Subject: Driverless stackers for our warehouses

Hello,

We run eleven distribution warehouses with our own trucks and mechanics, and we can no longer find enough drivers. We need a driverless pallet stacker that works among people, finds its way with nothing laid in the floor and charges itself between jobs. Someone must be able to take over by hand. We would take about 200 a year.

It must lift 1,400 kg, centred 600 mm from the fork heels, to 1,600 mm, and travel at 1.5 m/s empty on level, dry indoor concrete. Expect 150 lifts of mixed weight a day, 300 days a year, for ten years.

Our pallets are 800 x 1,200 and 1,000 x 1,200, taken from the short side. No boards cross the entries, which are 100 mm high and clear from 75 to 300 mm each side of the middle. Some cartons come on plastic pallets of 1,460 x 1,500 x 180 mm, at most 250 kg in all. Their 50 mm deck stands on three runners, which leave the same entries clear.

Without its load, the truck must fit our charging bays, which take 950 mm of width over everything and 2,000 mm of length. Doors and aisles allow 2,250 mm of height with the forks down, and an outside turning radius of 1,600 mm. With the forks up, no part of the truck may pass 2,800 mm. Our goods lifts limit it to 750 kg with its battery.

ISO 3691-4 applies. We pay for every repair, so our mechanics must reach the wearing parts with hand tools. A dead truck with its forks up must be lowered and pushed aside without stripping its main covers.

We are aiming at 45,000 euros a truck and no more than 60,000 euros of tooling in all. The maker is a steel fabricator with a machine shop. It buys only stock steel sections and has no press for large plastic parts.

Regards,
Head of Fleet

---

**What the load asks for**

1. The rated load weighs 13.7 kN. With its centre 600 mm ahead of the heels, it puts 8.2 kN m on the forks. The duty is 150 x 300 x 10 = 450,000 lifts, so the fork roots need a fatigue-conscious joint.

**Standing up within 950 mm and 750 kg**

2. The support legs lie under the forks. A counterbalanced truck would have at most 850 mm behind the heels. Its 750 kg, centred 425 mm back, gives 319 kg m against the load's 840. Legs outside a 1,000 mm pallet break the width limit. The open pallet entries allow the third layout.

3. Each leg is an S355 bar, 80 x 50, with a 15 mm cheek on either side. At rated load a leg's roller pair carries about 6.5 kN, 803 mm ahead of the mast. That gives 5.2 kN m on a 110 x 50 section, or 114 MPa.

4. The load rollers are 80 mm in diameter. They show through windows in the lowered forks, whose tops are also at 80. Two rollers share a rocker, so both stay on the floor.

5. The wheelbase is 1,050 mm. The load's centre then stands 153 mm inside the load axle and adds weight to the drive wheel. The price is a larger turning circle.

**Reaching 1,600 mm under a low door**

6. A single-stage mast, 2,118 mm high, passes the doors. A telescopic one would add uprights and rollers that the lift height doesn't need.

7. A ram pushing the carriage directly would need 1,520 mm of stroke and stand above 3,100 mm when out. Instead, a 50 mm plunger with 760 mm of stroke lifts through two chains at 1:2. Load and carriage, about 1,530 kg, need 30.0 kN on 1,963 mm², or 153 bar. At 180 bar the lift gives 17.7 kN at the forks before friction, against the 15.0 needed.

8. Four mast rollers guide the carriage, in pairs 440 mm apart. The upper pair stops 3 mm under the crown and the lower pair 4 mm above the mast feet, so a wider span needs a taller mast. The load presses each roller with 13.7 x 668 / (2 x 440) = 10.4 kN, and the carriage brings this to about 10.7. On a 24 mm line of contact that is 610 MPa, against 750 allowed. A shock of 1.25 makes it 610 x √1.25 = 682. A mast 133 mm lower would hold the pairs only 307 mm apart, and the same shock would reach 816.

9. The uprights are solid stock bar with the 89 mm roller track milled in, because the maker cannot get a special mast section.

**Forks that are hollow and still strong**

10. Each fork is a 6 mm S355 channel, 180 wide and 65 high, with two 10 x 45 bars inside. It straddles the leg. Half the load gives 4.1 kN m at the heel and about 135 MPa at the lower edge.

11. The fork's top runs on as a 100 mm tongue through the 25 mm heel plate into the carriage plate, and is welded there. Beside the tongue the end is bevelled for full penetration, and the weld toes at the shoulders are ground. Local stress there is estimated at 290 MPa.

**One wheel that drives and steers**

12. Two driven wheels would need two traction motors, each with its gearbox, brake and drive, to buy and repair. One 230 mm wheel does both jobs. Accelerating 2,137 kg at 0.5 m/s² takes 1,069 N, and rolling drag at 2 % takes 419 N. The motor gives 7.96 x 24 x 0.92 = 176 N m, or 1,530 N at the tread.

13. The traction motor stands still on the deck, on the steering axis, and drives down through the slewing ring. No cable crosses the steering joint to wear out.

14. Turning the laden wheel on the spot takes at most 0.6 x 6.1 kN x 37.5 mm = 137 N m, taking all friction at the tyre's edge. The steering motor gives 1.27 x 400 x 0.8 = 406 N m.

15. Two castors steady the body. Fixed ones could lift the drive wheel off an uneven floor, so they hang on springs with about 950 N a castor, 3 mm of droop and 15 of rise. Four 2 mm shims over each castor come out one by one as the drive tyre wears.

**Energy within the mass limit**

16. The battery stores 24 V x 200 Ah = 4.8 kWh. In lead-acid, at about 35 Wh/kg, it would weigh 137 kg and bring the truck to 816. Lithium iron phosphate weighs 58 kg. Two side contacts take automatic charging.

**Seeing people and the way**

17. A navigation scanner looks out just above the crown, over a load carried low. Nothing is needed in the floor.

18. Two safety scanners look through the slot between skirt and shelf, 152 mm above the floor, low enough to see a person lying there. Two more look along the flanks at 97 mm, over the 68 mm legs. With the fork tops at 240, the wide pallet's runners hang at 110, so these scanners see under it. At the body end a soft bumper backs them up at creeping speed.

**Making 200 a year**

- Chassis and carriage: laser-cut plate and sawn bar, welded. The deck's bearing and motor seats are machined after welding, which would pull them out of true.
- Front cover and cap: vacuum-formed ABS, which needs only cheap tools. It asks for draft and round corners.
- Mast covers, apron and hatch covers: folded from 2 mm aluminium sheet. In steel they would weigh 13 kg more and bring the truck to 750, all that the goods lifts allow.
- Head shell, hand control and stalk: small mouldings.
- Pins, axles and sleeves: turned.
- Bought: gearbox, slewing ring, motors, wheels, mast rollers, cylinder, hydraulic pack, chains, battery, controllers, scanners and bumper.

**Cables and hoses**

- The cylinder stands still, so its hose only loops from the pack to the port.
- A drag chain feeds the carriage. Steel tubes guard the fork-tip sensors' leads.
- Power cables stay low on the electrical panel. The head's cables climb two hollow posts.

**Assembly and service**

1. Weld, machine and coat the frames.
2. Fit load rollers and castors, then the drive unit from below and its motors from above.
3. Fit pack and cylinder, lower the carriage into the mast, then add crosshead, chains and crown.
4. Fit battery, panel, scanners, skirt and head, then the covers.

The skirt unscrews for work on the wheels. Screwed hatches in both sides lead to the hand lowering, oil filler and brake release.

**Check against the brief**

- 1,400 kg at 600 mm, to 1,600 mm: lifting force and height met; the mast track is to be tested. It is the weak spot: a shock of 1.25 raises its 610 MPa to 682, of the 750 allowed, which leaves room for (750 / 682)² = 1.21 times the force, or a load set down about 50 mm off centre.
- 1.5 m/s: met; 3,250 / 24 = 135 rpm would give 1.63 on a new 230 mm wheel, and the drive holds it to 1.5. With 8 mm worn off the tread the truck still reaches 1.52, where a motor for 3,000 rpm would drop to 1.4. The faster winding takes about 8 % more current, which the drive's 250 A peak covers while the truck speeds up.
- 450,000 mixed lifts: to be tested. The fork joint is estimated at 670,000 and needs a yearly crack inspection. That figure assumes a mix of weights, not rated loads throughout; the buyer must be asked for the real mix and the life worked out from it before release.
- Pallets: met. The forks lie 105 to 285 mm from the middle and enter 20 mm under the 100 mm limit. Outside each fork 15 mm stays free, so how straight the truck drives in is to be tested. The wide pallet's 250 kg stays far below the rated moment.
- Width 852 of 950, length 1,768 of 2,000, height 2,176 of 2,250 with forks down and 2,520 of 2,800 with forks up: met.
- Turning radius: met, 1,425 of 1,600 over the bumper's corner.
- Mass: estimated at 737 kg with chains and cables. That is only 13 under the limit, less than 2 %; the first truck is to be weighed.
- Navigation, automatic charging and hand control: provided, to be tested.
- ISO 3691-4: to be tested. Laden, the truck brakes at only about 0.13 g, so the scanners' fields must be long. With the rated load right up, it bears a sideways slope of only about 7 %, which a tilt test must confirm.
- Hand-tool service, and clearing a dead truck through the hatches: to be tested.
- Price and tooling: not costed. The single drive wheel, welded plate, stock bar and vacuum-formed covers serve them. Quotes must still show the truck against 45,000 euros, and the three moulds and two forming tools against 60,000.

design.py (build123d, millimetres) builds the pieces and their assembly, and ends with product, the parts list, where each made piece names the folder of its shop programs. Its other words: bodies: what moves as one, the first standing still; joins: how the copies of a body hold; joints: a tree, each at 0 in the pose drawn; stops: copies that meet at the end of a range; couples: gears, screws, belts and cables; rolls: how it runs on the floor; springs: their two ends; cables: drawn only; order: each copy with the way it comes from, and how far; show: about six seconds of the product at work; along: threaded on before the wire is fixed; carries: the load of its use; yearly: how many are made in a year; spec: the ratings, loads, sizes and flows of such a product; drives: what moves each axis; tools: tool points with their payload. Part 1 of 5:

FILE: design.py
"""Slim driverless pallet stacker: 1,400 kg at 600 mm, 1,600 mm lift, one steered drive wheel.

X runs along the forks from their heel, Y across, Z up from the floor. "Near" is -Y, "far" is +Y.
"""

import math
from functools import cache
from itertools import pairwise

from build123d import *


X, Y, Z = Vector(1, 0, 0), Vector(0, 1, 0), Vector(0, 0, 1)
SIDES = (-1, 1)
CLEAR = {3: 3.4, 4: 4.5, 5: 5.5, 6: 6.6, 8: 9, 10: 11, 12: 13.5}  # clearance holes, ISO 273
PITCH = {3: 0.5, 4: 0.7, 5: 0.8, 6: 1, 8: 1.25, 10: 1.5, 12: 1.75}
PANEL_HOLE = 22.3  # for buttons and lamps, IEC 60947-5-1


def around(radius, count, first=0, centre=(0, 0)):
    turns = [math.radians(first + 360 * k / count) for k in range(count)]
    return [(centre[0] + radius * math.cos(t), centre[1] + radius * math.sin(t)) for t in turns]


def grid(du, dv, centre=(0, 0)):
    return [(centre[0] + a * du / 2, centre[1] + b * dv / 2) for a in SIDES for b in SIDES]


# ---- Axes
LIFT, POSE = 1520, 160
STEER = 110  # to each side
DRIVE_X, WHEELBASE = -272, 1050  # the load stands inside the wheelbase and adds to the drive wheel's grip
LOAD_X = DRIVE_X + WHEELBASE
PAYLOAD, LOAD_CENTRE = 1400, 600

# ---- Mast
MAST_BACK, MAST_Y, MAST_TOP = -160, 288, 2108
CHANNEL_W, CHANNEL_H, TRACK_W, WEB_T, CHANNEL_R = 135, 53, 89, 12.7, 4  # mast profile Standard 3, the track of the 4.058 bearing; milled, not rolled, to size
MAST_X, MAST_FRONT = MAST_BACK + CHANNEL_W / 2, MAST_BACK + CHANNEL_W
CROWN_T, CROWN_Y = 10, 340
BUFFER_D, BUFFER_H = 20, 10  # the carriage meets them as the cylinder reaches its own stop, which takes the pressure
MAST_FOOT = (25, 35)  # bar between each upright's flanges, on the leg
CROWN_TAPS, CROWN_TAP_DEEP = [(s * 56, 20) for s in SIDES], 20  # in each upright's end
CROWN_HOLES = [(MAST_X + u, s * (MAST_Y - v)) for s in SIDES for u, v in CROWN_TAPS]
TIE_T, TIE_Z = 10, 1948
CROSSMEMBER_T, CROSSMEMBER_X, CROSSMEMBER_Z = 20, -168, (640, 780)  # carries the chains' pull and the power pack from upright to upright
CROSSMEMBER_Y, CROSSMEMBER_FRONT = MAST_Y - CHANNEL_H, CROSSMEMBER_X + CROSSMEMBER_T
MAST_SCREEN_T, MAST_SCREEN_Y, MAST_SCREEN_GAP = 8, 300, 2  # clear sheet that keeps hands out of the mast
MAST_SCREEN_IN, MAST_SCREEN_SCREW_Z, MAST_SCREEN_HOLE, MAST_SCREEN_TAP = 8, (1440, 1677, 1913), 8, 18  # the wide holes let it expand
POST_D, POST_L, POST_TAP = 14, 48, 18  # welded posts under the mast covers and the cap
MAST_POST_Z = (240, 740, 1260, 1990)
MAST_COVER_T, MAST_COVER_W = 2, 133
MAST_COVER_Z = 125  # above the fork scanners
MAST_COVER_Y = MAST_Y + POST_L + MAST_COVER_T
SIDE_WAY_Y, SIDE_WAY_Z, SIDE_WAY_PITCH, SIDE_NOTCH = 303, 1248, 28, (58, 60)  # cable ways into each mast cover
SIDE_WAYS = grid(2 * SIDE_WAY_Y, SIDE_WAY_PITCH, (0, SIDE_WAY_Z))
SIDE_STOP_Z, SIDE_LAMP_Z = 660, 1185
STRIPES, STRIPE_Z, STRIPE_L = ((-112, 30), (-52, 18)), 955, 310  # reflectors: x and width
LIGHT_Z, LENS, LENS_R, LENS_EDGE = 1540, (90, 460, 15), 25, 6
LIGHT_WINDOW, LENS_TAP = (44, 400), 9
LIGHT_HOLES = [(s * 33, v) for s in SIDES for v in (-195, -65, 65, 195)]
LED_BOARD, LED_FEED, SPACER_L, BOARD_T = (80, 430), (20, -205), 10, 1.6

# ---- Legs and load rollers
LEG_Y, LEG_W, LEG_H, LEG_Z = 195, 80, 50, 18
LEG_TOP = LEG_Z + LEG_H
ROLLER_D, ROLLER_W, ROLLER_HUB, ROLLER_PITCH = 80, 54, 58, 110
ROCKER_T, ROCKER_L, ROCKER_H, ROCK = 10, 196, 44, 6
LEG_END = LOAD_X - ROCKER_L / 2 * math.cos(math.radians(ROCK)) - ROCKER_H / 2 * math.sin(math.radians(ROCK))  # stops the rocker
CHEEK_T, CHEEK_END = 15, LOAD_X + 95  # the cheeks run back to the mast and stiffen the leg
PIVOT_D, PIVOT_BUSH, AXLE_END = 20, 23, 16
BEAM_W = 70

# ---- Chassis
WALL_T = 5
WALL_X = MAST_BACK - WALL_T  # the bulkhead's face toward the body
BODY_Y, BODY_TOP, SIDE_T, SIDE_X = 345, 1406, 6, -320
INNER_Y = BODY_Y - SIDE_T
SKIRT_X, SKIRT_Y, SKIRT_Z, SKIRT_T, SKIRT_R = -562, 370, (30, 135), 5, 95
SKIRT_LUG, SKIRT_LUG_Y, SKIRT_SCREW_Z = (20, 130), 130, (98, 120)  # the skirt unscrews for work on the wheels
SHELF_Z = 165  # the scanners look through the slot between skirt and shelf
SHELF_T, SHELF_WELL, SWEEP = 5, (-356, 326), 152  # the well clears the castors, the sweep the gearbox
SHELF_TOP = SHELF_Z + SHELF_T
BUMPER_T, BUMPER_Z, BUMPER_END, BUMPER_NOSE, BUMPER_END_R = 50, (40, 84), -212, 18, 30  # it gives 35; from 0.15 m/s the laden truck stops within 29 of the first touch
BUMPER_RAIL_T, BUMPER_RAIL_END, BUMPER_SCREW_X = 6, -188, -200
BUMPER_RAIL_Y = (-240, 0, 240)  # screws from inside the skirt
BUMPER_MID, BUMPER_WAY = sum(BUMPER_Z) / 2, (-390, -185)
DECK_Z, DECK_T, DECK_X, BEARER = 338, 20, -545, (125, 20, 40)
RING_SEAT_Z, RING_SEAT_D, MOTOR_SEAT_Z, SEAT_MARGIN, SEAT_R = 340, 200, 355, 3, 12  # faced after welding, flat and parallel within 0.05
DECK_TOP, DECK_Y = DECK_Z + DECK_T, INNER_Y - BEARER[1]
DECK_WAY, DECK_WAY_D, CABLE_HOLE = (-292, 212), 26, 20  # an M12 plug passes each grommet
GROMMET = (5, 2, 2.5, 4)  # rim and nose over the hole, their thickness, and the bore under the hole
ARCH_Y, ARCH_GUARD_T, ARCH_GUARD_X, ARCH_GUARD_Y, ARCH_GUARD_Z = 106, 3, -115, 24, (72, 560)  # with the cylinder, two guards shut the arch
RECESS_T, RECESS_X, RECESS_Y, RECESS_CORNER, RECESS_WAY_Z = 5, -430, 330, (-375, 240), 300  # wall behind the scanners
HATCH, HATCH_Z = (260, 60), 216
SIDE_HATCH_AT, SIDE_HATCH, HATCH_COVER = (-236, 845), (110, 380), (130, 420, 2)  # to the oil filler, hand lowering and brake release
HATCH_COVER_HOLES = grid(100, 404)
SCANNER_AT, SCANNER_W, SCANNER_BASE, SCANNER_HOOD, SCAN_Z = (-478, 272), 90, 42, 38, 152  # hung head down, to see a body 200 thick on the floor, ISO 3691-4
SCANNER_TOP, SCANNER_LANE = SCAN_Z + SCANNER_HOOD / 2 + SCANNER_BASE, DECK_WAY[1] - 7.5
SCANNER_EARS = [(s * 25, SCANNER_W / 2 + 9) for s in SIDES]
FORK_SCANNER_AT, FORK_SCANNER_W, FORK_SCANNER_EAR = (-72, 334), 80, 28  # one beside each upright: they see both flanks, over the legs and under the raised pallet
SCANNER_FOOT_T, SCANNER_FOOT_Y = 6, 380
TOP_Z, TOP_T = 1351, 4
TOP_TOP = TOP_Z + TOP_T
TOP_WINDOWS = ((-495, -365, -255, -130), (-455, -335, 140, 270))

# ---- Covers
DRAFT, SEAM_X = 3, -322  # the cover's sides close in by the draft, from the seam forward
TAPER = math.tan(math.radians(DRAFT))
RAIL_T, RAIL_R, RAIL_X, RAIL_Z, RAIL_SCREW_X = 6, 6, (-364, -292), (262, 1320), -345
APRON_SCREW_Z, COVER_SCREW_Z = (300, 440), (620, 962, 1142, 1282)
APRON_T, APRON_X, APRON_R, APRON_Z = 2, -552, 75, (SHELF_TOP + 2, 468)
COVER_T, COVER_R, CAMBER = 4.6, 60, 12
COVER_ROWS = [(470, -552, 339), (520, -564, 347), (585, -556, 339), (1322, -548, 339), (1350, -540, 332)]  # inside: z, front, half width
TRIM_T, TRIM_W, TRIM_X, TRIM_Y, TRIM_BACK = 10, 30, (-543, -205), 330, 25
TRIM_HOLES = [(x, s * y) for x, y in ((-450, 303), (-265, 313)) for s in SIDES]
CAP_Z, CAP_T, CAP_SIDE_T, CAP_INSET, CAP_LEAN, CAP_EDGE = TOP_TOP + TRIM_T + 1.8, 3.7, 3.4, 5, 20, 16
CAP_TOP = TOP_TOP + POST_L + CAP_T
CAP_HOLES = [(-265, s * 150) for s in SIDES]
CAP_STOP, CAP_RESET, CAP_KEY = (-400, -215), (-470, -170), (-470, -220)
SCREEN_AT, SCREEN = (-395, 200), (110, 150, 14)
SCREEN_HOLES = [(0, s * 50) for s in SIDES]
MOULD_TAPER, SHELL_EDGE = math.tan(math.radians(2)), 16
STALK_X, STALK_T, STALK_FLOOR = -428, 3.5, 4
STALK_FOOT, STALK_NECK, STALK_R = (80, 116), (126, 156), 26
STALK_HOLES = grid(36, 70, (STALK_X, 0))
CONTROL, CONTROL_Z, CONTROL_TILT, CONTROL_R, CONTROL_T = (140, 260, 40), 1538, 45, 38, 3
CONTROL_HOLES, THUMB_Y = grid(70, 200), 75

# ---- Head
HEAD_X, HEAD_Y, HEAD_TOP, HEAD_T, HEAD_FLOOR_T, HEAD_RAKE = -370, 130, 2083, 3, 5, 36
HEAD_BACK, HEAD_Z = MAST_BACK - TIE_T, TIE_Z + HEAD_FLOOR_T
HEAD_HOLES, HEAD_CORNERS = [(-209, s * 95) for s in SIDES], (40, 22)
DUCT, DUCT_Y, DUCT_EXIT_Z = (30, 40, 2), 85, 1913  # the two hollow posts under the head
DUCT_X = HEAD_BACK - DUCT[0] / 2
LIDAR_X, LIDAR_Z, LIDAR_D, LIDAR_H = -258, 2060, 104, 116
LIDAR_HOLES, LIDAR_WAY, LIDAR_PLUG_Y = grid(56, 56), 36, 8
STOOL_T, STOOL_W, STOOL_Y, STOOL_FOOT = 3, 80, 56, 94
STOOL_HOLES = grid(50, 160)
CAMERA, CAMERA_X, CAMERA_EAR, CAMERA_PLUG = (44, 80, 36), -328, 48, (25, 22)
CAMERA_TILT = 35  # down; its view clears the hand control and takes in the floor from 0.7 m ahead of the bumper
WEDGE_L, WEDGE_H, WEDGE_T, WEDGE_TAP = 36, 18, 20, 12  # the height is that of its middle
CAMERA_WINDOW, CAMERA_NOTCH = (90, 50), 18  # in the shell and in the floor
SPOT_X, SPOT_TILT, SPOT_EAR, AERIAL_AT = -302, 30, 39, (-327, -82)

# ---- Carriage, with the forks lowered
FORK_L, FORK_W, FORK_H, FORK_T, FORK_R, FORK_TOP = 1150, 180, 65, 6, 14, 80
FORK_LOW = FORK_TOP - FORK_H
TIP_L, TIP_W, TIP_ROOT, GUARD_H, GUARD_WALL, GUARD_R, TIP_WINDOW = 90, 70, 25, 45, 4, 6, (28, 14)
HEEL_T, HEEL_W, HEEL_TOP = 25, 260, 165  # doubles the carriage plate round each leg's gap, where the fork's moment enters
FORK_BODY = FORK_L - TIP_L
TONGUE_W, TONGUE_X = 100, -12  # the fork's top runs on through the heel plate into the carriage plate, and is welded across its top, along both edges and across its end
WELD_BEVEL = 5  # beside the tongue the fork's end is welded right through to the heel plate; round both shoulders the weld's toes are ground
FORK_WINDOW, STIFFENER = (70, 66), (10, 45, FORK_BODY - HEEL_T)
STIFFENER_Y = FORK_W / 2 - FORK_T - STIFFENER[0] / 2
EYE_X, EYE, EYE_EAR = 1118, (36, 26, 30), 21  # light sensor in each tip
CONDUIT, CONDUIT_X = (14, 1.5), (110, 980)  # outside and wall of the tubes that carry the tip sensors' cables; an M8 plug passes
CROSS_CONDUIT_Y, CROSS_CONDUIT_Z = 100, 110  # behind the carriage plate, below the chains
FORK_WAY, HEEL_WAY_Z = (129, FORK_TOP - FORK_T - CONDUIT[0] / 2), 28
FACE_T, FACE_Y, FACE_TOP, FACE_WINDOW, LEG_GAP = 20, 300, 603, (190, 235, 533), 4
CARRIAGE_LANE = -FACE_T - CONDUIT[0] / 2
LEG_NOTCH, LEG_NOTCH_R = (LEG_W + 2 * CHEEK_T + 2 * LEG_GAP, 2 * FORK_TOP), 8
BACKREST_T, BACKREST_TOP, BACKREST_BAR = 10, 1000, 40
CHEEK_Y, ROLLER_PLATE_T, ROLLER_PLATE_X = 230, 20, -140
MAST_ROLLER_D, STUB_D, STUB_L, STUB_OUT = 88.4, 45, 13, 44  # combined bearing 4.058
SHIM = (45.1, 55, 1)  # sets the side rollers' play to 0.3 a side before the stubs are welded in
ROLLER_PLAY = (TRACK_W - MAST_ROLLER_D) / 2
LOW_ROLLER_Z, ROLLER_SPAN = 101, 440  # at rated load each presses 10.7 kN on its flange, 610 MPa of the 750 that the channel bears; a shock of 1.25 makes it 682
MAST_ROLLERS = [(MAST_X - ROLLER_PLAY, LOW_ROLLER_Z), (MAST_X + ROLLER_PLAY, LOW_ROLLER_Z + ROLLER_SPAN)]  # each lies on the flange that the load presses it to
ANCHOR_BAR_Z, ANCHOR_BAR_T, ANCHOR_BAR_X, ANCHOR_BAR_Y, ANCHOR_BAR_WAY = 170, 20, (-62, -88), -88, (15, 106, 138)
BOX_AT, BOX, BOX_EAR = (-91, 290), (58, 70, 42), 41  # junction box on the far roller plate
FLAP_T, FLAP_W, FLAP_X, FLAP_Z, FLAP_PIN, FLAP_PIN_D = 3, 92, 25, (40, 205), (12, 180), 8
FLAP_SWING, FLAP_HELD = 20, 6  # its spring tilts it out by the first, its foot 47 ahead of the heels; the carried pallet holds it at the second
FLAP_COS, FLAP_SIN = math.cos(math.radians(FLAP_HELD)), math.sin(math.radians(FLAP_HELD))
LUG_T, LUG_R, LUG_HOLE, FLAP_HOLE = 8, 9, 8.1, 8.3  # the pin is bright bar, so the play is in the holes
FLAP_SPRING, FLAP_SPRING_Z, FLAP_SEAT = (1.6, 14, 11, 50), 140, (15, 10)  # wire, outside, coils, free length; seat
VANE_L, VANE_H, VANE_Z, VANE_SLOT = 20, 24, 68, (16, 40)  # the far ear's vane slides past the switch, and covers it from 30 before the pallet meets the heels
FLAP_SWITCH_X, FLAP_SWITCH_Z, SWITCH_GAP, SWITCH_L, SWITCH_LUG_Y, SWITCH_LUG_R = 11, 65, 2, 56, 30, 10  # it lies across, sheltered inside the flap
FLAP_SWITCH_Y, FLAP_WAY = FLAP_W / 2 - FLAP_T - SWITCH_GAP, (-29, FLAP_SWITCH_Z)

# ---- Lift
RAM_X = -85
PLUNGER_D, BARREL_D, BARREL_BORE, BARREL_TOP, GLAND_L, BARREL_BASE = 50, 70, 58, 1010, 90, 30
PLUNGER_TOP, SPIGOT = 1040, (30, 20)
SHEAVE_Z, SHEAVE_AXLE = 1090, 25
KEEPER_T, KEEPER_R, KEEPER_Y, KEEPER_LEG = 3, 51, 78, 15  # a hood over and beside both sheaves, 7 off their rims, which no chain 12 high can pass
KEEPER_HOLES, KEEPER_TAP = [(0, s * 20) for s in SIDES], 16
CROSSHEAD = (60, 70, SHEAVE_Z + KEEPER_R - PLUNGER_TOP)
CHAIN_Y, CHAIN_H, CHAIN_R = 55, 12, 42
SHEAVE_W, SHEAVE_RIM, SHEAVE_GROOVE, SHEAVE_LIP = 38, 88, 24, 2
SHEAVE_BEARING, SHEAVE_RACE = (25, 62, 17), 36.6  # 6305
BRIDGE_Z, BRIDGE_T, BRIDGE_Y, BRIDGE_X, BRIDGE_RING = 660, 20, 90, -112, 86
ANCHOR_STUD, ANCHOR_EYE, ANCHOR_OUT = 80, 35, 24
PORT_Z, PORT_HOLE, PORT_THREAD, ADAPTOR_L = 840, 48, (16.66, 1.337, 12), 29  # G 3/8, ISO 228; a socket spanner passes the hole
PACK_Y, PACK_Z, PACK_W, PACK_H, PACK_D, PUMP_MOTOR_L = -195, 700, 125, 76, 125, 205
PACK_X = CROSSMEMBER_X - PACK_W / 2
PACK_HOLES = [(PACK_Y, PACK_Z + 22 * s) for s in SIDES]
TANK, TANK_WALL, FILLER_AT, FILLER = (124, 175, 220), 4, (-35, -85), (30, 40)  # 3.5 L of oil, of which the cylinder takes 1.5
HOSE_D, HOSE_LOOP_Y = 14, 95
WIRE_AT, WIRE_BOX, WIRE_EAR = (RAM_X, -105), 56, 36  # draw-wire encoder
DRAG_D, DRAG_X, DRAG_Y, DRAG_TOP, DRAG_LOW = 14, -99, 92, 1110, 150

# ---- Drive and steering
WHEEL_D, WHEEL_W, WHEEL_RIM, WHEEL_BOLTS = 230, 75, 190, around(38, 5, 90)
AXLE_Z = WHEEL_D / 2
SPUR, SPUR_M, SPUR_Z, BEVEL = (20, 80), 1.5, (250, 274), (8, 48)
GEAR_Y = SPUR_M * sum(SPUR) / 2
CROWN_WHEEL_R, BEVEL_FACE = 72, 22
DRUM_D, DRUM_Y, CASE_Z, LID_T, LID_D = 172, (43, 108), (238, 280), 15, 240
LID_TOP = CASE_Z[1] + LID_T
RING_TEETH, PINION_TEETH, RING_M, RING_Z, RACE_D, RING_BORE = 100, 20, 2.5, (310, 335), 196, 145
REGISTER_H, CENTRING_D, CENTRING_H, CENTRING_BORE = 4, 150, 8, 94  # lid, slewing ring, deck and motor are piloted one in the other
BACKLASH = 0.1  # off each gear's teeth
STEER_Y = RING_M * (RING_TEETH + PINION_TEETH) / 2
OUTER_BOLTS, INNER_BOLTS, SINK = around(110, 8, 22.5), around(85, 8, 22.5), (14, 9)
STOP_R, FLAG_TURN, FLAG, STOP_TURN = 138, 290, (14, 38), STEER + 13  # the flag meets its stops 2 degrees past the range
STEER_STOPS = [around(STOP_R, 1, FLAG_TURN + s * STOP_TURN, (DRIVE_X, 0))[0] for s in SIDES]
HOME_AT = around(STOP_R, 1, FLAG_TURN, (DRIVE_X, 0))[0]
MOTOR_W, MOTOR_PILOT, MOTOR_FLANGE, MOTOR_L, MOTOR_SHAFT, MOTOR_BOLTS = 130, 110, 14, 200, (22, 57), around(72.5, 4, 45)  # 130 servo flange
BRAKE, ENCODER, GLAND_X, GLAND_Y = (126, 52), (58, 36), (-13, 5, 23), 83
PLANET_W, PLANET_PILOT, PLANET_FLANGE, PLANET_L, PLANET_SHAFT, PLANET_BOLTS = 90, 80, 10, 115, 20, around(50, 4, 45)  # 90 gearhead flange
PLANET_RATIO, SERVO_W, SERVO_L = 80, 60, 150
PINION_Z, PINION_W = 309, 37
KEY_W, KEY_IN_SHAFT, KEY_IN_HUB = 6, 3.5, 2.8  # DIN 6885

# ---- Sprung castors
CASTOR_Y, CASTOR_D, CASTOR_W, CASTOR_H, TRAIL, CASTOR_PLATE = 269, 115, 55, 150, 30, (80, 106, 6)
CASTOR_HOLES, CASTOR_RISE, CASTOR_DROOP = grid(58, 86), 15, 3
CASTOR_SHIMS, CASTOR_SHIM_T = 4, 2  # one comes out for each 2 that the drive tyre wears; with the rise they outlast its whole tread
SLIDE, GUIDE_X, GUIDE_PLAY = (160, 106, 15), 50, 0.3  # the play takes up the pitch of a slide's two posts
SLIDE_Z = CASTOR_H + CASTOR_SHIMS * CASTOR_SHIM_T
SLIDE_TOP = SLIDE_Z + SLIDE[2]
GUIDE_D, GUIDE_STUD, GUIDE_TAP, TOMMY = 25, SLIDE[2], 24, (6, 120)
BUSH_D, BUSH_L, BUSH_PITCH = 28, 25, 190  # so far apart that a step in the floor cannot jam the slide
GUIDE_TUBE, GUIDE_SEAT, GUIDE_NECK = (38, 26), 35, 34.5
GUIDE_LOW = SLIDE_TOP + CASTOR_RISE
GUIDE_TOP = GUIDE_LOW + BUSH_PITCH + BUSH_L
GUIDE_END = GUIDE_TOP + CASTOR_DROOP
GUIDES = [(DRIVE_X + a * GUIDE_X, s * CASTOR_Y) for s in SIDES for a in SIDES]
CASTOR_SPRING = (8, 58, 7, 175)  # wire, outside, coils, free length: 950 N and 95 N/mm a castor, which leaves 6.1 kN on the laden drive wheel

# ---- Electrics
BATTERY, BATTERY_X, BATTERY_FOOT = (190, 550, 350), -438, 6
BATTERY_HOLES, PLUG_Y, PLUG, PLUG_H = grid(90, 580, (BATTERY_X, 0)), 215, (33, 70), 38
CHARGE_AT, CHARGE_BLOCK, CHARGE_WINDOW, CONTACT, CONTACT_PITCH = (-230, 560), (130, 140, 11.5), (84, 84), (90, 36, 6), 50
CHARGE_HOLES, CONTACT_SCREW_X = grid(110, 120), 25
CONTACT_SLEEVE, CONTACT_FLANGE = (11.9, CHARGE_BLOCK[2] + 0.4), (18, 3)  # longer than the faced block is thick, so that the screw clamps contact, sleeve and cable lug, copper on copper
CABLE_LUG, CABLE_LUG_BARREL = (14, 2, 15), (9, 20)  # the palm's width, thickness and reach; the barrel
SLEEVE_HOLE = 12
INLET_AT, INLET, INLET_FLANGE, INLET_CAP = (-236, 458), (50, 26, 45), (88, 44, 4), (58, 34, 6)  # socket for a charger's lead
INLET_HOLES, INLET_POLES = [(s * 36, 0) for s in SIDES], (11, -11)
PANEL_T, PANEL_Y, PANEL_Z, BAR_W, BAR_Z = 8, 310, (740, 1320), 20, (755, 1305)
PANEL_X, STANDOFF_STUD = -325, 6
PANEL_HOLES = [(s * 250, z) for z in BAR_Z for s in SIDES]
LOW_SLOT, MID_SLOT, TOP_SLOT, SLOT_H = 802, 1032, 1261, 48
SLOT_SPANS = ((-290, -152), (-144, 54), (62, 294))
POWER_ROW, CONTROL_ROW, UNIT_H, UNIT_TAB, TAB_T, SOCKET_L = 915, 1150, 130, 15, 4, 10
BATTERY_CAN = (-152, 72)
UNITS = {  # y, z, width, depth, then the sockets below and above: y and depth from the panel
    "Pump controller": (-225, POWER_ROW, 120, 70, {"pump B+": (-200, 38), "pump B-": (-200, 58)}, {"pump +": (-230, 15), "pump -": (-175, 15), "lowering": (-270, 15), "pressure": (-252, 15), "pump CAN": (-200, 40), "pump STO": (-180, 58)}),
    "Traction drive": (-45, POWER_ROW, 170, 70, {"U": (15, 15), "V": (-5, 15), "W": (-25, 15), "B+": (25, 38), "B-": (25, 58), "link +": (-115, 38), "link -": (-115, 58)}, {"encoder": (-60, 15), "CAN in": (-115, 40), "CAN out": (25, 36), "link steer": (25, 58), "aux -": (-15, 25), "traction STO": (3, 42)}),
    "Steering drive": (105, POWER_ROW, 60, 70, {"servo": (104, 15), "servo encoder": (86, 15)}, {"home": (85, 15), "steer CAN": (90, 36), "steering STO": (122, 40), "steer -": (90, 58), "steer +": (120, 58)}),
    "Main contactor": (195, POWER_ROW, 50, 60, {"switched": (195, 38), "tap": (208, 15)}, {"fused in": (180, 38), "coil": (214, 16), "mirror": (212, 52), "precharge": (196, 53)}),
    "Main fuse": (272, POWER_ROW, 36, 100, {"fuse in": (272, 38), "tap in": (263, 15)}, {"fuse out": (272, 38), "aux 1": (263, 60), "aux 2": (281, 60), "minus bar": (282, 25), "steer fuse": (272, 88)}),
    "Vehicle controller": (-195, CONTROL_ROW, 180, 80, {"CAN 1": (-115, 40), "CAN 2": (-200, 40), "battery CAN": BATTERY_CAN, "forks": (-135, 15), "controller in": (-130, 68)}, {"aerial": (-120, 15), "uplink": (-115, 45), "screen": (-135, 70), "thumb 1": (-175, 55), "thumb 2": (-155, 55), "outputs": (-200, 28)}),
    "Ethernet switch": (-55, CONTROL_ROW, 34, 70, {"switch in": (-55, 52)}, {"lidar": (-64, 15), "camera": (-46, 15), "downlink": (-55, 45), "safety port": (-46, 60)}),
    "Safety controller": (
        25, CONTROL_ROW, 60, 80,
        {"scanner 1": (3, 12), "bumper": (18, 12), "height": (33, 12), "angle": (48, 12), "speed": (3, 27), "scanner 2": (48, 27), "STO 1": (3, 42), "STO 2": (33, 42), "safety in": (48, 42), "STO 3": (18, 60), "feedback": (48, 60)},
        {"stop 1": (3, 12), "fork scanner 1": (18, 12), "fork scanner 2": (33, 12), "stop 2": (48, 12), "safety link": (3, 42), "hold": (25, 42), "safe +": (48, 42), "safe -": (33, 27), "safe supply": (18, 27), "stop 3": (8, 60), "reset": (25, 60), "mode": (42, 60)},
    ),
    "Converter": (115, CONTROL_ROW, 50, 80, {"out 1": (100, 68), "out 2": (100, 52), "out 3": (100, 34), "converter in": (128, 60)}, {"camera supply": (100, 12), "lidar supply": (118, 12)}),
}
BOARD_AT, BOARD, BOARD_HOLES = (235, CONTROL_ROW), (144, 90), grid(132, 78)
OUTPUTS, OUTPUT_PITCH, TERMINAL_V = ("brake", "valve", "contactor", "fan", "horn", "light 1", "light 2", "spot"), 14, 38
INPUTS = {"board supply": -54, "board safe supply": -39.5, "board safe -": -25, "board signals": 0, "board precharge": 26, "board safe +": 42}
FAN_AT, FAN, FAN_HOLES = (170, 930), (80, 25, 76), grid(71.5, 71.5)
HORN_AT, HORN, HORN_EAR = (242, 820), (60, 30), 38
BEND = 3.2  # a cable's bend radius, in diameters
PAST_PACK, UNDER_TANK_Z = 95, 413
DRAG_R = BEND * DRAG_D

# ---- The load
PALLET, PALLET_DECK, RUNNER_W, PALLET_BLOCK, PALLET_SOLE = (1460, 1500, 180), 50, 140, 180, 35
CARTONS, LOAD_H = (3, 4, 3), 1200
PALLET_X = FLAP_PIN[0] + (FLAP_X - FLAP_PIN[0]) * FLAP_COS + (FLAP_PIN[1] - FLAP_Z[0]) * FLAP_SIN  # against the flap's foot


# ======== Helpers

def at(x, y, z, up=Z, right=None):
    """A place whose own Z points along up and whose own X points along right."""
    return Location(Plane((x, y, z), x_dir=right or (Y if abs(up.X) > 0.9 else X), z_dir=up))


def outward(side, x, y, z):
    """On the near or the far side, facing out, with its own Y upright."""
    return at(x, side * y, z, side * Y, -side * X)


def rect(u0, u1, v0, v1, radius=0, mode=Mode.ADD):
    with Locations(((u0 + u1) / 2, (v0 + v1) / 2)):
        if radius:
            RectangleRounded(abs(u1 - u0), abs(v1 - v0), radius, mode=mode)
        else:
            Rectangle(abs(u1 - u0), abs(v1 - v0), mode=mode)


def holes(d, points):
    with Locations(*points):
        Circle(d / 2, mode=Mode.SUBTRACT)


def windows(size, points, radius):
    with Locations(*points):
        RectangleRounded(*size, radius, mode=Mode.SUBTRACT)


def block(x0, x1, y0, y1, z0, z1, mode=Mode.ADD):
    with Locations(((x0 + x1) / 2, (y0 + y1) / 2, (z0 + z1) / 2)):
        Box(abs(x1 - x0), abs(y1 - y0), abs(z1 - z0), mode=mode)


def boss(d, length, *starts, way=Z, mode=Mode.ADD):
    with Locations(*[at(*start, way) for start in starts]):
        Cylinder(d / 2, length, align=(Align.CENTER, Align.CENTER, Align.MIN), mode=mode)


def bore(d, length, *starts, way=Z):
    boss(d, length, *starts, way=way, mode=Mode.SUBTRACT)


def level(points, z):
    return [(x, y, z) for x, y in points]


def spots(points, z, up=Z):
    return [at(x, y, z, up) for x, y in points]


def half_section(*points):
    """A face through (radius, z) points, to be revolved about Z."""
    with BuildSketch(Plane.XZ) as section:
        with BuildLine():
            Polyline(*points, close=True)
        make_face()
    return section.sketch


def stepped(*steps, inside=0):
    """The half section of a shaft or sleeve from (diameter, from z, to z) steps."""
    return half_section((inside / 2, steps[0][1]), *[(d / 2, z) for d, *span in steps for z in span], (inside / 2, steps[-1][2]))


def straights(path, radius):
    """Start, end and direction of each straight of a path whose corners are rounded."""
    points = [Vector(p) for p in path]
    ways = [(b - a).normalized() for a, b in pairwise(points)]
    cuts = [0, *(radius * math.tan(math.radians(u.get_angle(v)) / 2) for u, v in pairwise(ways)), 0]
    return [(a + way * c0, b - way * c1, way) for (a, b), way, (c0, c1) in zip(pairwise(points), ways, pairwise(cuts))]


def strip(path, thickness, radius):
    """The section of a bent sheet: path is its middle line, radius the inside radius of its bends."""
    runs = [(a, b, way, way.cross(Z) * thickness / 2) for a, b, way in straights(path, radius + thickness / 2)]
    with BuildSketch() as section:
        with BuildLine():
            for s in SIDES:
                for a, b, _, out in runs:
                    Line(a + s * out, b + s * out)
                for (_, b, way, out), (a, _, _, on) in pairwise(runs):
                    TangentArc(b + s * out, a + s * on, tangent=way)
            for end, out in ((runs[0][0], runs[0][3]), (runs[-1][1], runs[-1][3])):
                Line(end - out, end + out)
        make_face()
    return section.sketch


def mirrored(half):
    """A path from the near side to the far side, from its far half."""
    return [*((u, -v) for u, v in half[::-1]), *half]


def gear(module, teeth, first=0):
    """An involute spur gear's outline, 20 degrees, with a tooth at the angle first."""
    pressure, pitch = math.radians(20), module * teeth / 2
    base, root, tip = pitch * math.cos(pressure), pitch - 1.25 * module, pitch + module
    foot = max(base, root)

    def flank(r, middle, side):
        roll = math.acos(min(base / r, 1))
        half = (math.pi * module / 2 - BACKLASH) / (2 * pitch) + math.tan(pressure) - pressure - math.tan(roll) + roll
        return r * math.cos(middle + side * half), r * math.sin(middle + side * half)

    with BuildSketch() as outline:
        with BuildLine() as tooth:
            middle = math.radians(first)
            for s in SIDES:
                ThreePointArc(*(flank(r, middle, s) for r in (foot, (foot + tip) / 2, tip)))
                if foot > root:
                    Line(flank(root, middle, s), flank(foot, middle, s))
            Line(flank(tip, middle, -1), flank(tip, middle, 1))
            Line(flank(root, middle, 1), flank(root, middle + 2 * math.pi / teeth, -1))
        make_face([edge.rotate(Axis.Z, 360 * k / teeth) for k in range(teeth) for edge in tooth.edges()])
    return outline.sketch


def plan(front, half, radius, back, back_radius=0):
    """The body's outline from above: a cambered front, round corners, and sides that close in. half: its half width at the seam."""
    nose, tail = (half + (x - SEAM_X) * TAPER for x in (front + CAMBER, back))
    with BuildSketch() as outline:
        with BuildLine():
            Polyline((front + CAMBER, -nose), (back, -tail), (back, tail), (front + CAMBER, nose))
            ThreePointArc((front + CAMBER, nose), (front, 0), (front + CAMBER, -nose))
        make_face()
        fillet(outline.vertices().sort_by(Axis.X)[:2], radius)
        if back_radius:
            fillet(outline.vertices().sort_by(Axis.X)[-2:], back_radius)
    return outline.sketch


def trim_plan(inset):
    return plan(TRIM_X[0] + inset, TRIM_Y - inset, COVER_R - inset, TRIM_X[1] - inset, max(TRIM_BACK + CAP_LEAN - inset, 5))


def on_rail(side, z, out=0):
    """A screw's place on a cover rail, so far outside the rail."""
    normal = Vector(-TAPER, side, 0).normalized()
    return at(*(Vector(RAIL_SCREW_X, side * (INNER_Y + (RAIL_SCREW_X - SEAM_X) * TAPER), z) + normal * out), normal, Z)


def rail_holes(heights, thickness, z0):
    for s in SIDES:
        with Locations(*[on_rail(s, z - z0, thickness / 2) for z in heights]):
            Cylinder(CLEAR[6] / 2, 2 * thickness, mode=Mode.SUBTRACT)


def unit_holes(name):
    y, z, width = UNITS[name][:3]
    return [(y + s * (width + UNIT_TAB) / 2, z + v) for s in SIDES for v in ((-45, 45) if width > 100 else (0,))]


# ======== Chassis and mast: one weldment

MAST_SCREEN_TAPS = {s: [(s * CHANNEL_W / 2, MAST_SCREEN_IN, z - LEG_Z) for z in MAST_SCREEN_SCREW_Z] for s in SIDES}  # in both flanges, so that one upright serves both sides


def make_upright():
    length = MAST_TOP - LEG_Z
    with BuildPart() as upright:
        with BuildSketch() as section:
            rect(-CHANNEL_W / 2, CHANNEL_W / 2, 0, CHANNEL_H)
            rect(-TRACK_W / 2, TRACK_W / 2, WEB_T, CHANNEL_H, mode=Mode.SUBTRACT)
            fillet(section.vertices().group_by(Axis.Y)[1], CHANNEL_R)
        extrude(amount=length)
        bore(8, CROWN_TAP_DEEP, *level(CROWN_TAPS, length), way=-Z)
        for s, taps in MAST_SCREEN_TAPS.items():
            bore(6, MAST_SCREEN_TAP, *taps, way=-s * X)
    return upright.part


def make_mast_foot():
    with BuildPart() as foot:
        with BuildSketch(Plane.YZ):
            Rectangle(*MAST_FOOT)
        extrude(amount=TRACK_W / 2, both=True)
    return foot.part


def make_leg():
    with BuildPart() as leg:
        with BuildSketch(Plane.YZ):
            Rectangle(LEG_W, LEG_H)
        extrude(amount=LEG_END - MAST_BACK)
    return leg.part


def leg_cheek(root):
    with BuildPart() as cheek:
        with BuildSketch() as flat:
            rect(root - LOAD_X, CHEEK_END - LOAD_X, LEG_Z - ROLLER_D / 2, LEG_TOP - ROLLER_D / 2)
            fillet(flat.vertices().group_by(Axis.X)[-1], 20)
            holes(PIVOT_D, [(0, 0)])
        extrude(amount=CHEEK_T)
        bore(6, LEG_TOP - ROLLER_D / 2, (0, 0, CHEEK_T / 2), way=Y)  # a set screw keeps the pin from turning
    return cheek.part


def make_leg_cheek():
    return leg_cheek(MAST_FRONT)


def make_inner_cheek():
    return leg_cheek(RAM_X + BEAM_W / 2)


BEAM_HALF = LEG_Y - LEG_W / 2
BEAM_TAPS, BEAM_TAP_DEEP = [(0, WIRE_AT[1] + s * WIRE_EAR) for s in SIDES], 16


def make_cylinder_beam():
    with BuildPart() as beam:
        with BuildSketch(Plane.XZ):
            Rectangle(BEAM_W, LEG_H)
        extrude(amount=BEAM_HALF, both=True)
        with Locations(at(0, 0, -LEG_H / 2, -Z)):
            CounterSinkHole(CLEAR[12] / 2, SUNK[12] / 2, counter_sink_angle=90)
        bore(5, BEAM_TAP_DEEP, *level(BEAM_TAPS, LEG_H / 2), way=-Z)
    return beam.part


WIRE_WAY = (-178, 100)
FAN_TAPS = [(FAN_AT[0] + u, FAN_AT[1] + v) for u, v in FAN_HOLES]
HORN_TAPS = [(HORN_AT[0] + s * HORN_EAR, HORN_AT[1]) for s in SIDES]


def make_bulkhead():
    with BuildPart() as bulkhead:
        with BuildSketch():
            rect(-BODY_Y, BODY_Y, SKIRT_Z[0], BODY_TOP)
            rect(-SKIRT_Y, SKIRT_Y, SKIRT_Z[0], SHELF_TOP)
            rect(-ARCH_Y, ARCH_Y, 0, DECK_Z, 6, Mode.SUBTRACT)  # the gearbox swings through the arch
            windows((56, 7), [(FAN_AT[0], FAN_AT[1] + 13 * k) for k in range(-2, 3)], 3)
            windows((120, 7), [(0, TOP_SLOT + 14 * k) for k in range(-3, 4)], 3)  # air inlet
            rect(-CROSSMEMBER_Y - 10, CROSSMEMBER_Y + 10, CROSSMEMBER_Z[0], CROSSMEMBER_Z[1] + 1, 6, Mode.SUBTRACT)  # the crossmember stands in it, with room for its end welds
            holes(PORT_HOLE, [(0, PORT_Z)])
            holes(CABLE_HOLE, [WIRE_WAY, *SIDE_WAYS])
            holes(20, [(DRAG_Y, DRAG_TOP)])
            holes(4, FAN_TAPS + HORN_TAPS)
        extrude(amount=WALL_T)
    return bulkhead.part


ARCH_GUARD_PATH = [(MAST_BACK, ARCH_Y + ARCH_GUARD_T / 2), *[(ARCH_GUARD_X - ARCH_GUARD_T / 2, y) for y in (ARCH_Y + ARCH_GUARD_T / 2, ARCH_GUARD_Y)]]


def make_arch_guard():
    with BuildPart() as guard:
        extrude(strip(ARCH_GUARD_PATH, ARCH_GUARD_T, ARCH_GUARD_T), (ARCH_GUARD_Z[1] - ARCH_GUARD_Z[0]) / 2, both=True)
    return guard.part


def make_mast_tie():
    with BuildPart() as tie:
        with BuildSketch():
            rect(-MAST_Y, MAST_Y, 0, MAST_TOP - TIE_Z)
        extrude(amount=TIE_T)
    return tie.part


def make_mast_crossmember():
    with BuildPart() as member:
        with BuildSketch():
            rect(-CROSSMEMBER_Y, CROSSMEMBER_Y, *CROSSMEMBER_Z)
            holes(CLEAR[10], PACK_HOLES)
        extrude(amount=CROSSMEMBER_T)
    return member.part


MAST_SCREEN_Z = (BODY_TOP + MAST_SCREEN_GAP, TIE_Z - MAST_SCREEN_GAP)
MAST_SCREEN_HOLES = [(s * (MAST_Y - MAST_SCREEN_IN), z) for s in SIDES for z in MAST_SCREEN_SCREW_Z]


def make_mast_screen():
    with BuildPart() as screen:
        with BuildSketch():
            rect(-MAST_SCREEN_Y, MAST_SCREEN_Y, *MAST_SCREEN_Z, 8)
            holes(MAST_SCREEN_HOLE, MAST_SCREEN_HOLES)
        extrude(amount=MAST_SCREEN_T)
    return screen.part


def make_anchor_bridge():
    with BuildPart() as bridge:
        with BuildSketch() as flat:
            rect(CROSSMEMBER_FRONT - RAM_X, BRIDGE_X - RAM_X, -BRIDGE_Y, BRIDGE_Y)
            Circle(BRIDGE_RING / 2)
            fillet([v for v in flat.vertices() if BARREL_D / 4 < abs(v.Y) < BRIDGE_RING / 2], 4)
            holes(BARREL_D + 1, [(0, 0)])
            holes(CLEAR[12], [(-CHAIN_R, s * CHAIN_Y) for s in SIDES])
        extrude(amount=BRIDGE_T)
    return bridge.part


DECK_MOTOR_TAPS = [(DRIVE_X + u, v) for u, v in MOTOR_BOLTS]
DECK_RING_HOLES = [(DRIVE_X + u, v) for u, v in INNER_BOLTS]
DECK_PLANET_TAPS = [(DRIVE_X + u, STEER_Y + v) for u, v in PLANET_BOLTS]
MOTOR_SEATS = [(MOTOR_W + 2 * SEAT_MARGIN, (DRIVE_X, 0)), (PLANET_W + 2 * SEAT_MARGIN, (DRIVE_X, STEER_Y))]


def make_deck():
    with BuildPart() as deck:
        with BuildSketch() as flat:
            rect(DECK_X, WALL_X, -DECK_Y, DECK_Y)
            fillet(flat.vertices().group_by(Axis.X)[0], APRON_R)
            holes(MOTOR_PILOT, [(DRIVE_X, 0)])
            holes(PLANET_PILOT, [(DRIVE_X, STEER_Y)])
            holes(GUIDE_SEAT, GUIDES)
            holes(DECK_WAY_D, [(DECK_WAY[0], s * DECK_WAY[1]) for s in SIDES])
            holes(8, DECK_MOTOR_TAPS + BATTERY_HOLES)
            holes(6, DECK_PLANET_TAPS)
            holes(10, STEER_STOPS)
            holes(12, [HOME_AT])
            holes(CLEAR[8], DECK_RING_HOLES)
        extrude(amount=DECK_T)
        bore(*SINK, *level(DECK_RING_HOLES, DECK_T), way=-Z)
        bore(RING_SEAT_D, RING_SEAT_Z - DECK_Z, (DRIVE_X, 0, 0))
        with BuildSketch(Plane.XY.offset(DECK_T)):
            for side, centre in MOTOR_SEATS:
                with Locations(centre):
                    RectangleRounded(side, side, SEAT_R)
        extrude(amount=MOTOR_SEAT_Z - DECK_TOP, mode=Mode.SUBTRACT)
    return deck.part


def make_deck_bearer():
    with BuildPart() as bearer:
        with BuildSketch(Plane.YZ):
            Rectangle(*BEARER[1:])
        extrude(amount=BEARER[0])
    return bearer.part


CHARGE_TAPS = [(CHARGE_AT[0] + u, CHARGE_AT[1] + v) for u, v in CHARGE_HOLES]
INLET_TAPS = [(INLET_AT[0] + u, INLET_AT[1] + v) for u, v in INLET_HOLES]
HATCH_TAPS = [(SIDE_HATCH_AT[0] + u, SIDE_HATCH_AT[1] + v) for u, v in HATCH_COVER_HOLES]


def side_plate(charging):
    with BuildPart() as plate:
        with BuildSketch() as flat:
            rect(SIDE_X, WALL_X, SHELF_TOP, BODY_TOP)
            fillet(flat.vertices().group_by(Axis.Y)[-1].sort_by(Axis.X)[0], 30)
            windows(SIDE_HATCH, [SIDE_HATCH_AT], 20)
            holes(5, HATCH_TAPS)
            if charging:
                windows(CHARGE_WINDOW, [CHARGE_AT], 8)
                windows((INLET[0] + 1, INLET[1] + 1), [INLET_AT], 4)
                holes(5, CHARGE_TAPS + INLET_TAPS)
        extrude(amount=SIDE_T)
    return plate.part


def make_near_side_plate():
    return side_plate(False)


def make_far_side_plate():
    return side_plate(True)


def make_hatch_cover():
    with BuildPart() as cover:
        with BuildSketch():
            RectangleRounded(*HATCH_COVER[:2], 10)
            holes(CLEAR[5], HATCH_COVER_HOLES)
        extrude(amount=HATCH_COVER[2])
    return cover.part


RAIL_MID = sum(RAIL_Z) / 2
RAIL_KNEE = SEAM_X + RAIL_T / 2 * math.tan(math.radians(DRAFT / 2))
RAIL_PATH = [(RAIL_X[1], INNER_Y - RAIL_T / 2), (RAIL_KNEE, INNER_Y - RAIL_T / 2), (RAIL_X[0], INNER_Y - RAIL_T / 2 + (RAIL_X[0] - RAIL_KNEE) * TAPER)]


def make_cover_rail():
    with BuildPart() as rail:
        extrude(strip(RAIL_PATH, RAIL_T, RAIL_R), (RAIL_Z[1] - RAIL_Z[0]) / 2, both=True)
        with Locations(*[on_rail(1, z - RAIL_MID) for z in APRON_SCREW_Z + COVER_SCREW_Z]):
            Cylinder(3, 3 * RAIL_T, mode=Mode.SUBTRACT)
    return rail.part


SKIRT_PATH = mirrored([(SKIRT_X + SKIRT_T / 2, SKIRT_Y - SKIRT_T / 2), (WALL_X, SKIRT_Y - SKIRT_T / 2)])
SKIRT_FACES = [*[at(SKIRT_X, s * SKIRT_LUG_Y, 0, -X, -Y) for s in SIDES], *[outward(s, WALL_X - SKIRT_LUG[0] / 2, SKIRT_Y, 0) for s in SIDES]]  # outside each lug


def make_skirt():
    z = BUMPER_MID - SKIRT_Z[0]
    with BuildPart() as skirt:
        extrude(strip(SKIRT_PATH, SKIRT_T, SKIRT_R), SKIRT_Z[1] - SKIRT_Z[0], dir=Z)
        bore(CABLE_HOLE, SKIRT_T, (SKIRT_X, BUMPER_WAY[1], z), way=X)
        bore(CLEAR[5], SKIRT_T, *[(SKIRT_X, y, z) for y in BUMPER_RAIL_Y], way=X)
        bore(5, 2 * SKIRT_Y, (BUMPER_SCREW_X, -SKIRT_Y, z), way=Y)
        for face in SKIRT_FACES:
            bore(CLEAR[6], SKIRT_T, *[face.position + (z - SKIRT_Z[0]) * Z for z in SKIRT_SCREW_Z], way=-face.z_axis.direction)
    return skirt.part


SKIRT_LUG_TAPS = [(0, z, SKIRT_LUG[0] / 2) for z in SKIRT_SCREW_Z]


def make_skirt_lug():
    """Hangs under the shelf, with its own Y upright and its Z toward the skirt."""
    side, length = SKIRT_LUG
    with BuildPart() as lug:
        with BuildSketch(Plane.XZ.offset(-SHELF_Z)):
            Rectangle(side, side)
        extrude(amount=length)
        bore(6, side, *SKIRT_LUG_TAPS, way=-Z)
    return lug.part


def make_shelf():
    with BuildPart() as shelf:
        with BuildSketch() as flat:
            rect(SKIRT_X, WALL_X, -SKIRT_Y, SKIRT_Y)
            fillet(flat.vertices().group_by(Axis.X)[0], SKIRT_R + SKIRT_T)
            rect(SHELF_WELL[0], 0, -SHELF_WELL[1], SHELF_WELL[1], 8, Mode.SUBTRACT)
            holes(2 * SWEEP, [(DRIVE_X, 0)])
            holes(CABLE_HOLE, [BUMPER_WAY])
            holes(SCANNER_W, [(SCANNER_AT[0], s * SCANNER_AT[1]) for s in SIDES])
        extrude(amount=SHELF_T)
    return shelf.part


FORK_SCANNER_HOLES = [(FORK_SCANNER_AT[0] + s * FORK_SCANNER_EAR, FORK_SCANNER_AT[1]) for s in SIDES]


def make_scanner_foot():
    with BuildPart() as foot:
        with BuildSketch() as flat:
            rect(MAST_BACK, MAST_FRONT - 5, MAST_Y, SCANNER_FOOT_Y)
            fillet(flat.vertices().group_by(Axis.Y)[-1], 10)
            holes(CLEAR[5], FORK_SCANNER_HOLES)
        extrude(amount=SCANNER_FOOT_T)
    return foot.part


RECESS_PATH = mirrored([(RECESS_X + RECESS_T / 2, RECESS_CORNER[1]), (RECESS_CORNER[0], RECESS_Y - RECESS_T / 2), (SEAM_X, RECESS_Y - RECESS_T / 2)])

def make_recess_wall():
    with BuildPart() as wall:
        extrude(strip(RECESS_PATH, RECESS_T, RECESS_T), DECK_Z - SHELF_TOP, dir=Z)
        with BuildSketch(Plane.YZ.offset(RECESS_X).shift_origin((RECESS_X, 0, -SHELF_TOP))):
            with Locations((0, HATCH_Z)):
                RectangleRounded(*HATCH, 8)
            with Locations(*[(s * SCANNER_LANE, RECESS_WAY_Z) for s in SIDES]):
                Circle(CABLE_HOLE / 2)
        extrude(amount=RECESS_T, mode=Mode.SUBTRACT)
    return wall.part


def duct_ways():
    windows((DUCT[0] - 10, DUCT[1] - 8), [(DUCT_X, s * DUCT_Y) for s in SIDES], 5)


def make_top_deck():
    with BuildPart() as deck:
        with BuildSketch():
            add(trim_plan(2))
            rect(SIDE_X, WALL_X, -INNER_Y, INNER_Y)
            for window in TOP_WINDOWS:
                rect(*window, 15, Mode.SUBTRACT)
            duct_ways()
            holes(24, [(STALK_X, 0)])
            holes(4, TRIM_HOLES)
        extrude(amount=TOP_T)
    return deck.part


BAR_HALF = INNER_Y - RAIL_T


def make_panel_bar():
    with BuildPart() as bar:
        with BuildSketch(Plane.XZ):
            Rectangle(BAR_W, BAR_W)
        extrude(amount=BAR_HALF, both=True)
        bore(6, BAR_W, *[(-BAR_W / 2, y, 0) for y, _ in PANEL_HOLES[:2]], way=X)
    return bar.part


def make_head_post():
    with BuildPart() as post:
        with BuildSketch():
            RectangleRounded(*DUCT[:2], 2 * DUCT[2])
            RectangleRounded(DUCT[0] - 2 * DUCT[2], DUCT[1] - 2 * DUCT[2], DUCT[2], mode=Mode.SUBTRACT)
        extrude(amount=TIE_Z - TOP_TOP)
        bore(CABLE_HOLE, DUCT[0], (0, 0, DUCT_EXIT_Z - TOP_TOP), way=-X)
    return post.part


def tapped_post(length):
    with BuildPart() as post:
        boss(POST_D, length, (0, 0, 0))
        bore(6, POST_TAP, (0, 0, length), way=-Z)
    return post.part


def make_cover_post():
    return tapped_post(POST_L)


PILLAR_L = HEAD_TOP - HEAD_T - HEAD_Z


def make_head_pillar():
    return tapped_post(PILLAR_L)


SCANNER_POST_L = SCANNER_TOP - TAB_T - SHELF_TOP
SCANNER_POSTS = [(SCANNER_AT[0] + u, s * (SCANNER_AT[1] - v)) for s in SIDES for u, v in SCANNER_EARS]


def make_scanner_post():
    return tapped_post(SCANNER_POST_L)


def head_plan(front, inset=0):
    with BuildSketch() as outline:
        rect(front + inset, HEAD_BACK - inset, inset - HEAD_Y, HEAD_Y - inset)
        for end, radius in zip((0, -1), HEAD_CORNERS):
            fillet(outline.vertices().group_by(Axis.X)[end], radius - inset)
    return outline.sketch


STOOL_TAPS = [(LIDAR_X + u, v) for u, v in STOOL_HOLES]
SPOT_TAPS = [(SPOT_X, s * SPOT_EAR) for s in SIDES]


def make_head_floor():
    with BuildPart() as floor:
        with BuildSketch():
            add(head_plan(HEAD_X))
            duct_ways()
            holes(5, STOOL_TAPS + SPOT_TAPS)
            windows((2 * CAMERA_NOTCH, CAMERA_WINDOW[0]), [(HEAD_X, 0)], 6)
        extrude(amount=HEAD_FLOOR_T)
    return floor.part


WEDGE_RISE = math.tan(math.radians(CAMERA_TILT))
WEDGE_HOLE, WEDGE_INWARD = (0, WEDGE_H, WEDGE_T / 2), Vector(WEDGE_RISE, -1, 0).normalized()


def make_camera_wedge():
    half = WEDGE_L / 2
    with BuildPart() as wedge:
        with BuildSketch():
            Polygon((-half, 0), (half, 0), (half, WEDGE_H + half * WEDGE_RISE), (-half, WEDGE_H - half * WEDGE_RISE), align=None)
        extrude(amount=WEDGE_T)
        with Locations(at(*WEDGE_HOLE, -WEDGE_INWARD, Z)):
            Hole(2, WEDGE_TAP)
    return wedge.part


BUFFER_TAPS = [(MAST_X, s * (CHEEK_Y - ROLLER_PLATE_T / 2)) for s in SIDES]


def make_crown():
    with BuildPart() as crown:
        with BuildSketch():
            rect(HEAD_BACK, MAST_FRONT, -CROWN_Y, CROWN_Y, 8)
            holes(CLEAR[8], CROWN_HOLES)
            holes(6, BUFFER_TAPS)
        extrude(amount=CROWN_T)
    return crown.part


# ======== Covers

def cover_body(out, back, rows=COVER_ROWS):
    """The space within the front cover, grown by out."""
    with BuildPart() as body:
        loft([Pos(0, 0, z) * plan(front - out, half + out, COVER_R + out, back).face() for z, front, half in rows], ruled=True)
    return body.part


def make_front_cover():
    with BuildPart() as cover:
        add(cover_body(COVER_T, SEAM_X))
        add(cover_body(0, SEAM_X + 20), mode=Mode.SUBTRACT)
        rail_holes(COVER_SCREW_Z, COVER_T, 0)
    return cover.part


def apron_y(x):
    return INNER_Y + (x - SEAM_X) * TAPER + APRON_T / 2 / math.cos(math.radians(DRAFT))


APRON_PATH = mirrored([(x, apron_y(x)) for x in (APRON_X + APRON_T / 2, SEAM_X)])


def make_apron():
    with BuildPart() as apron:
        extrude(strip(APRON_PATH, APRON_T, APRON_R), APRON_Z[1] - APRON_Z[0], dir=Z)
        rail_holes(APRON_SCREW_Z, APRON_T, APRON_Z[0])
    return apron.part


def make_red_trim():
    with BuildPart() as trim:
        with BuildSketch():
            add(trim_plan(0))
            add(trim_plan(TRIM_W), mode=Mode.SUBTRACT)
            holes(CLEAR[4], TRIM_HOLES)
        extrude(amount=TRIM_T)
    return trim.part


def cap_body(top=0, wall=0, below=0):
    """The cap's outside, or less its top and wall the space within it; below carries its sides on under the rim."""
    high = CAP_TOP - CAP_Z
    slope = CAP_LEAN / high
    with BuildPart() as body:
        loft([Pos(0, 0, z) * trim_plan(CAP_INSET + z * slope + wall * math.hypot(1, slope)).face() for z in (-below, high - top)], ruled=True)
        fillet(body.edges().group_by(Axis.Z)[-1], CAP_EDGE - 1.5 * wall)  # the sheet thins over the edge
    return body.part


CAP_DRILLED = {
    CLEAR[6]: CAP_HOLES + STALK_HOLES,
    PANEL_HOLE: [CAP_STOP, CAP_RESET, CAP_KEY, SCREEN_AT, (STALK_X, 0)],
    CLEAR[4]: [(SCREEN_AT[0] + u, SCREEN_AT[1] + v) for u, v in SCREEN_HOLES],
}


def make_cap():
    with BuildPart() as cap:
        add(cap_body())
        add(cap_body(CAP_T, CAP_SIDE_T, 2), mode=Mode.SUBTRACT)
        for d, points in CAP_DRILLED.items():
            bore(d, CAP_TOP - CAP_Z, *level(points, 0))
    return cap.part


def control_seat(z0=0):
    return Pos(0, 0, CONTROL_Z - z0) * Rot(0, -CONTROL_TILT, 0)


STALK_SEAT, SLANT = control_seat(CAP_TOP), math.cos(math.radians(CONTROL_TILT))


def stalk_body(wall, z):
    """The neck widens from its floor at z up to the hand control's back."""
    with BuildPart() as body:
        with BuildSketch(Plane.XY.offset(z)):
            RectangleRounded(STALK_FOOT[0] - 2 * wall, STALK_FOOT[1] - 2 * wall, STALK_R - wall)
        with BuildSketch(STALK_SEAT):
            RectangleRounded(STALK_NECK[0] - 2 * wall / SLANT, STALK_NECK[1] - 2 * wall, STALK_R - wall)
        loft(ruled=True)
        fillet(body.edges().group_by(Axis.Z)[0], 6 - wall)
    return body.part


def stalk_outside():
    with BuildPart() as outside:
        for inset, down in ((0, 0), (0.3, STALK_T / SLANT)):  # the hand control's back
            with BuildSketch(Pos(0, 0, -down) * STALK_SEAT):
                RectangleRounded(CONTROL[0] - 2 * inset, CONTROL[1] - 2 * inset, CONTROL_R - inset)
        loft(ruled=True)
        add(stalk_body(0, 0))
    return outside.part
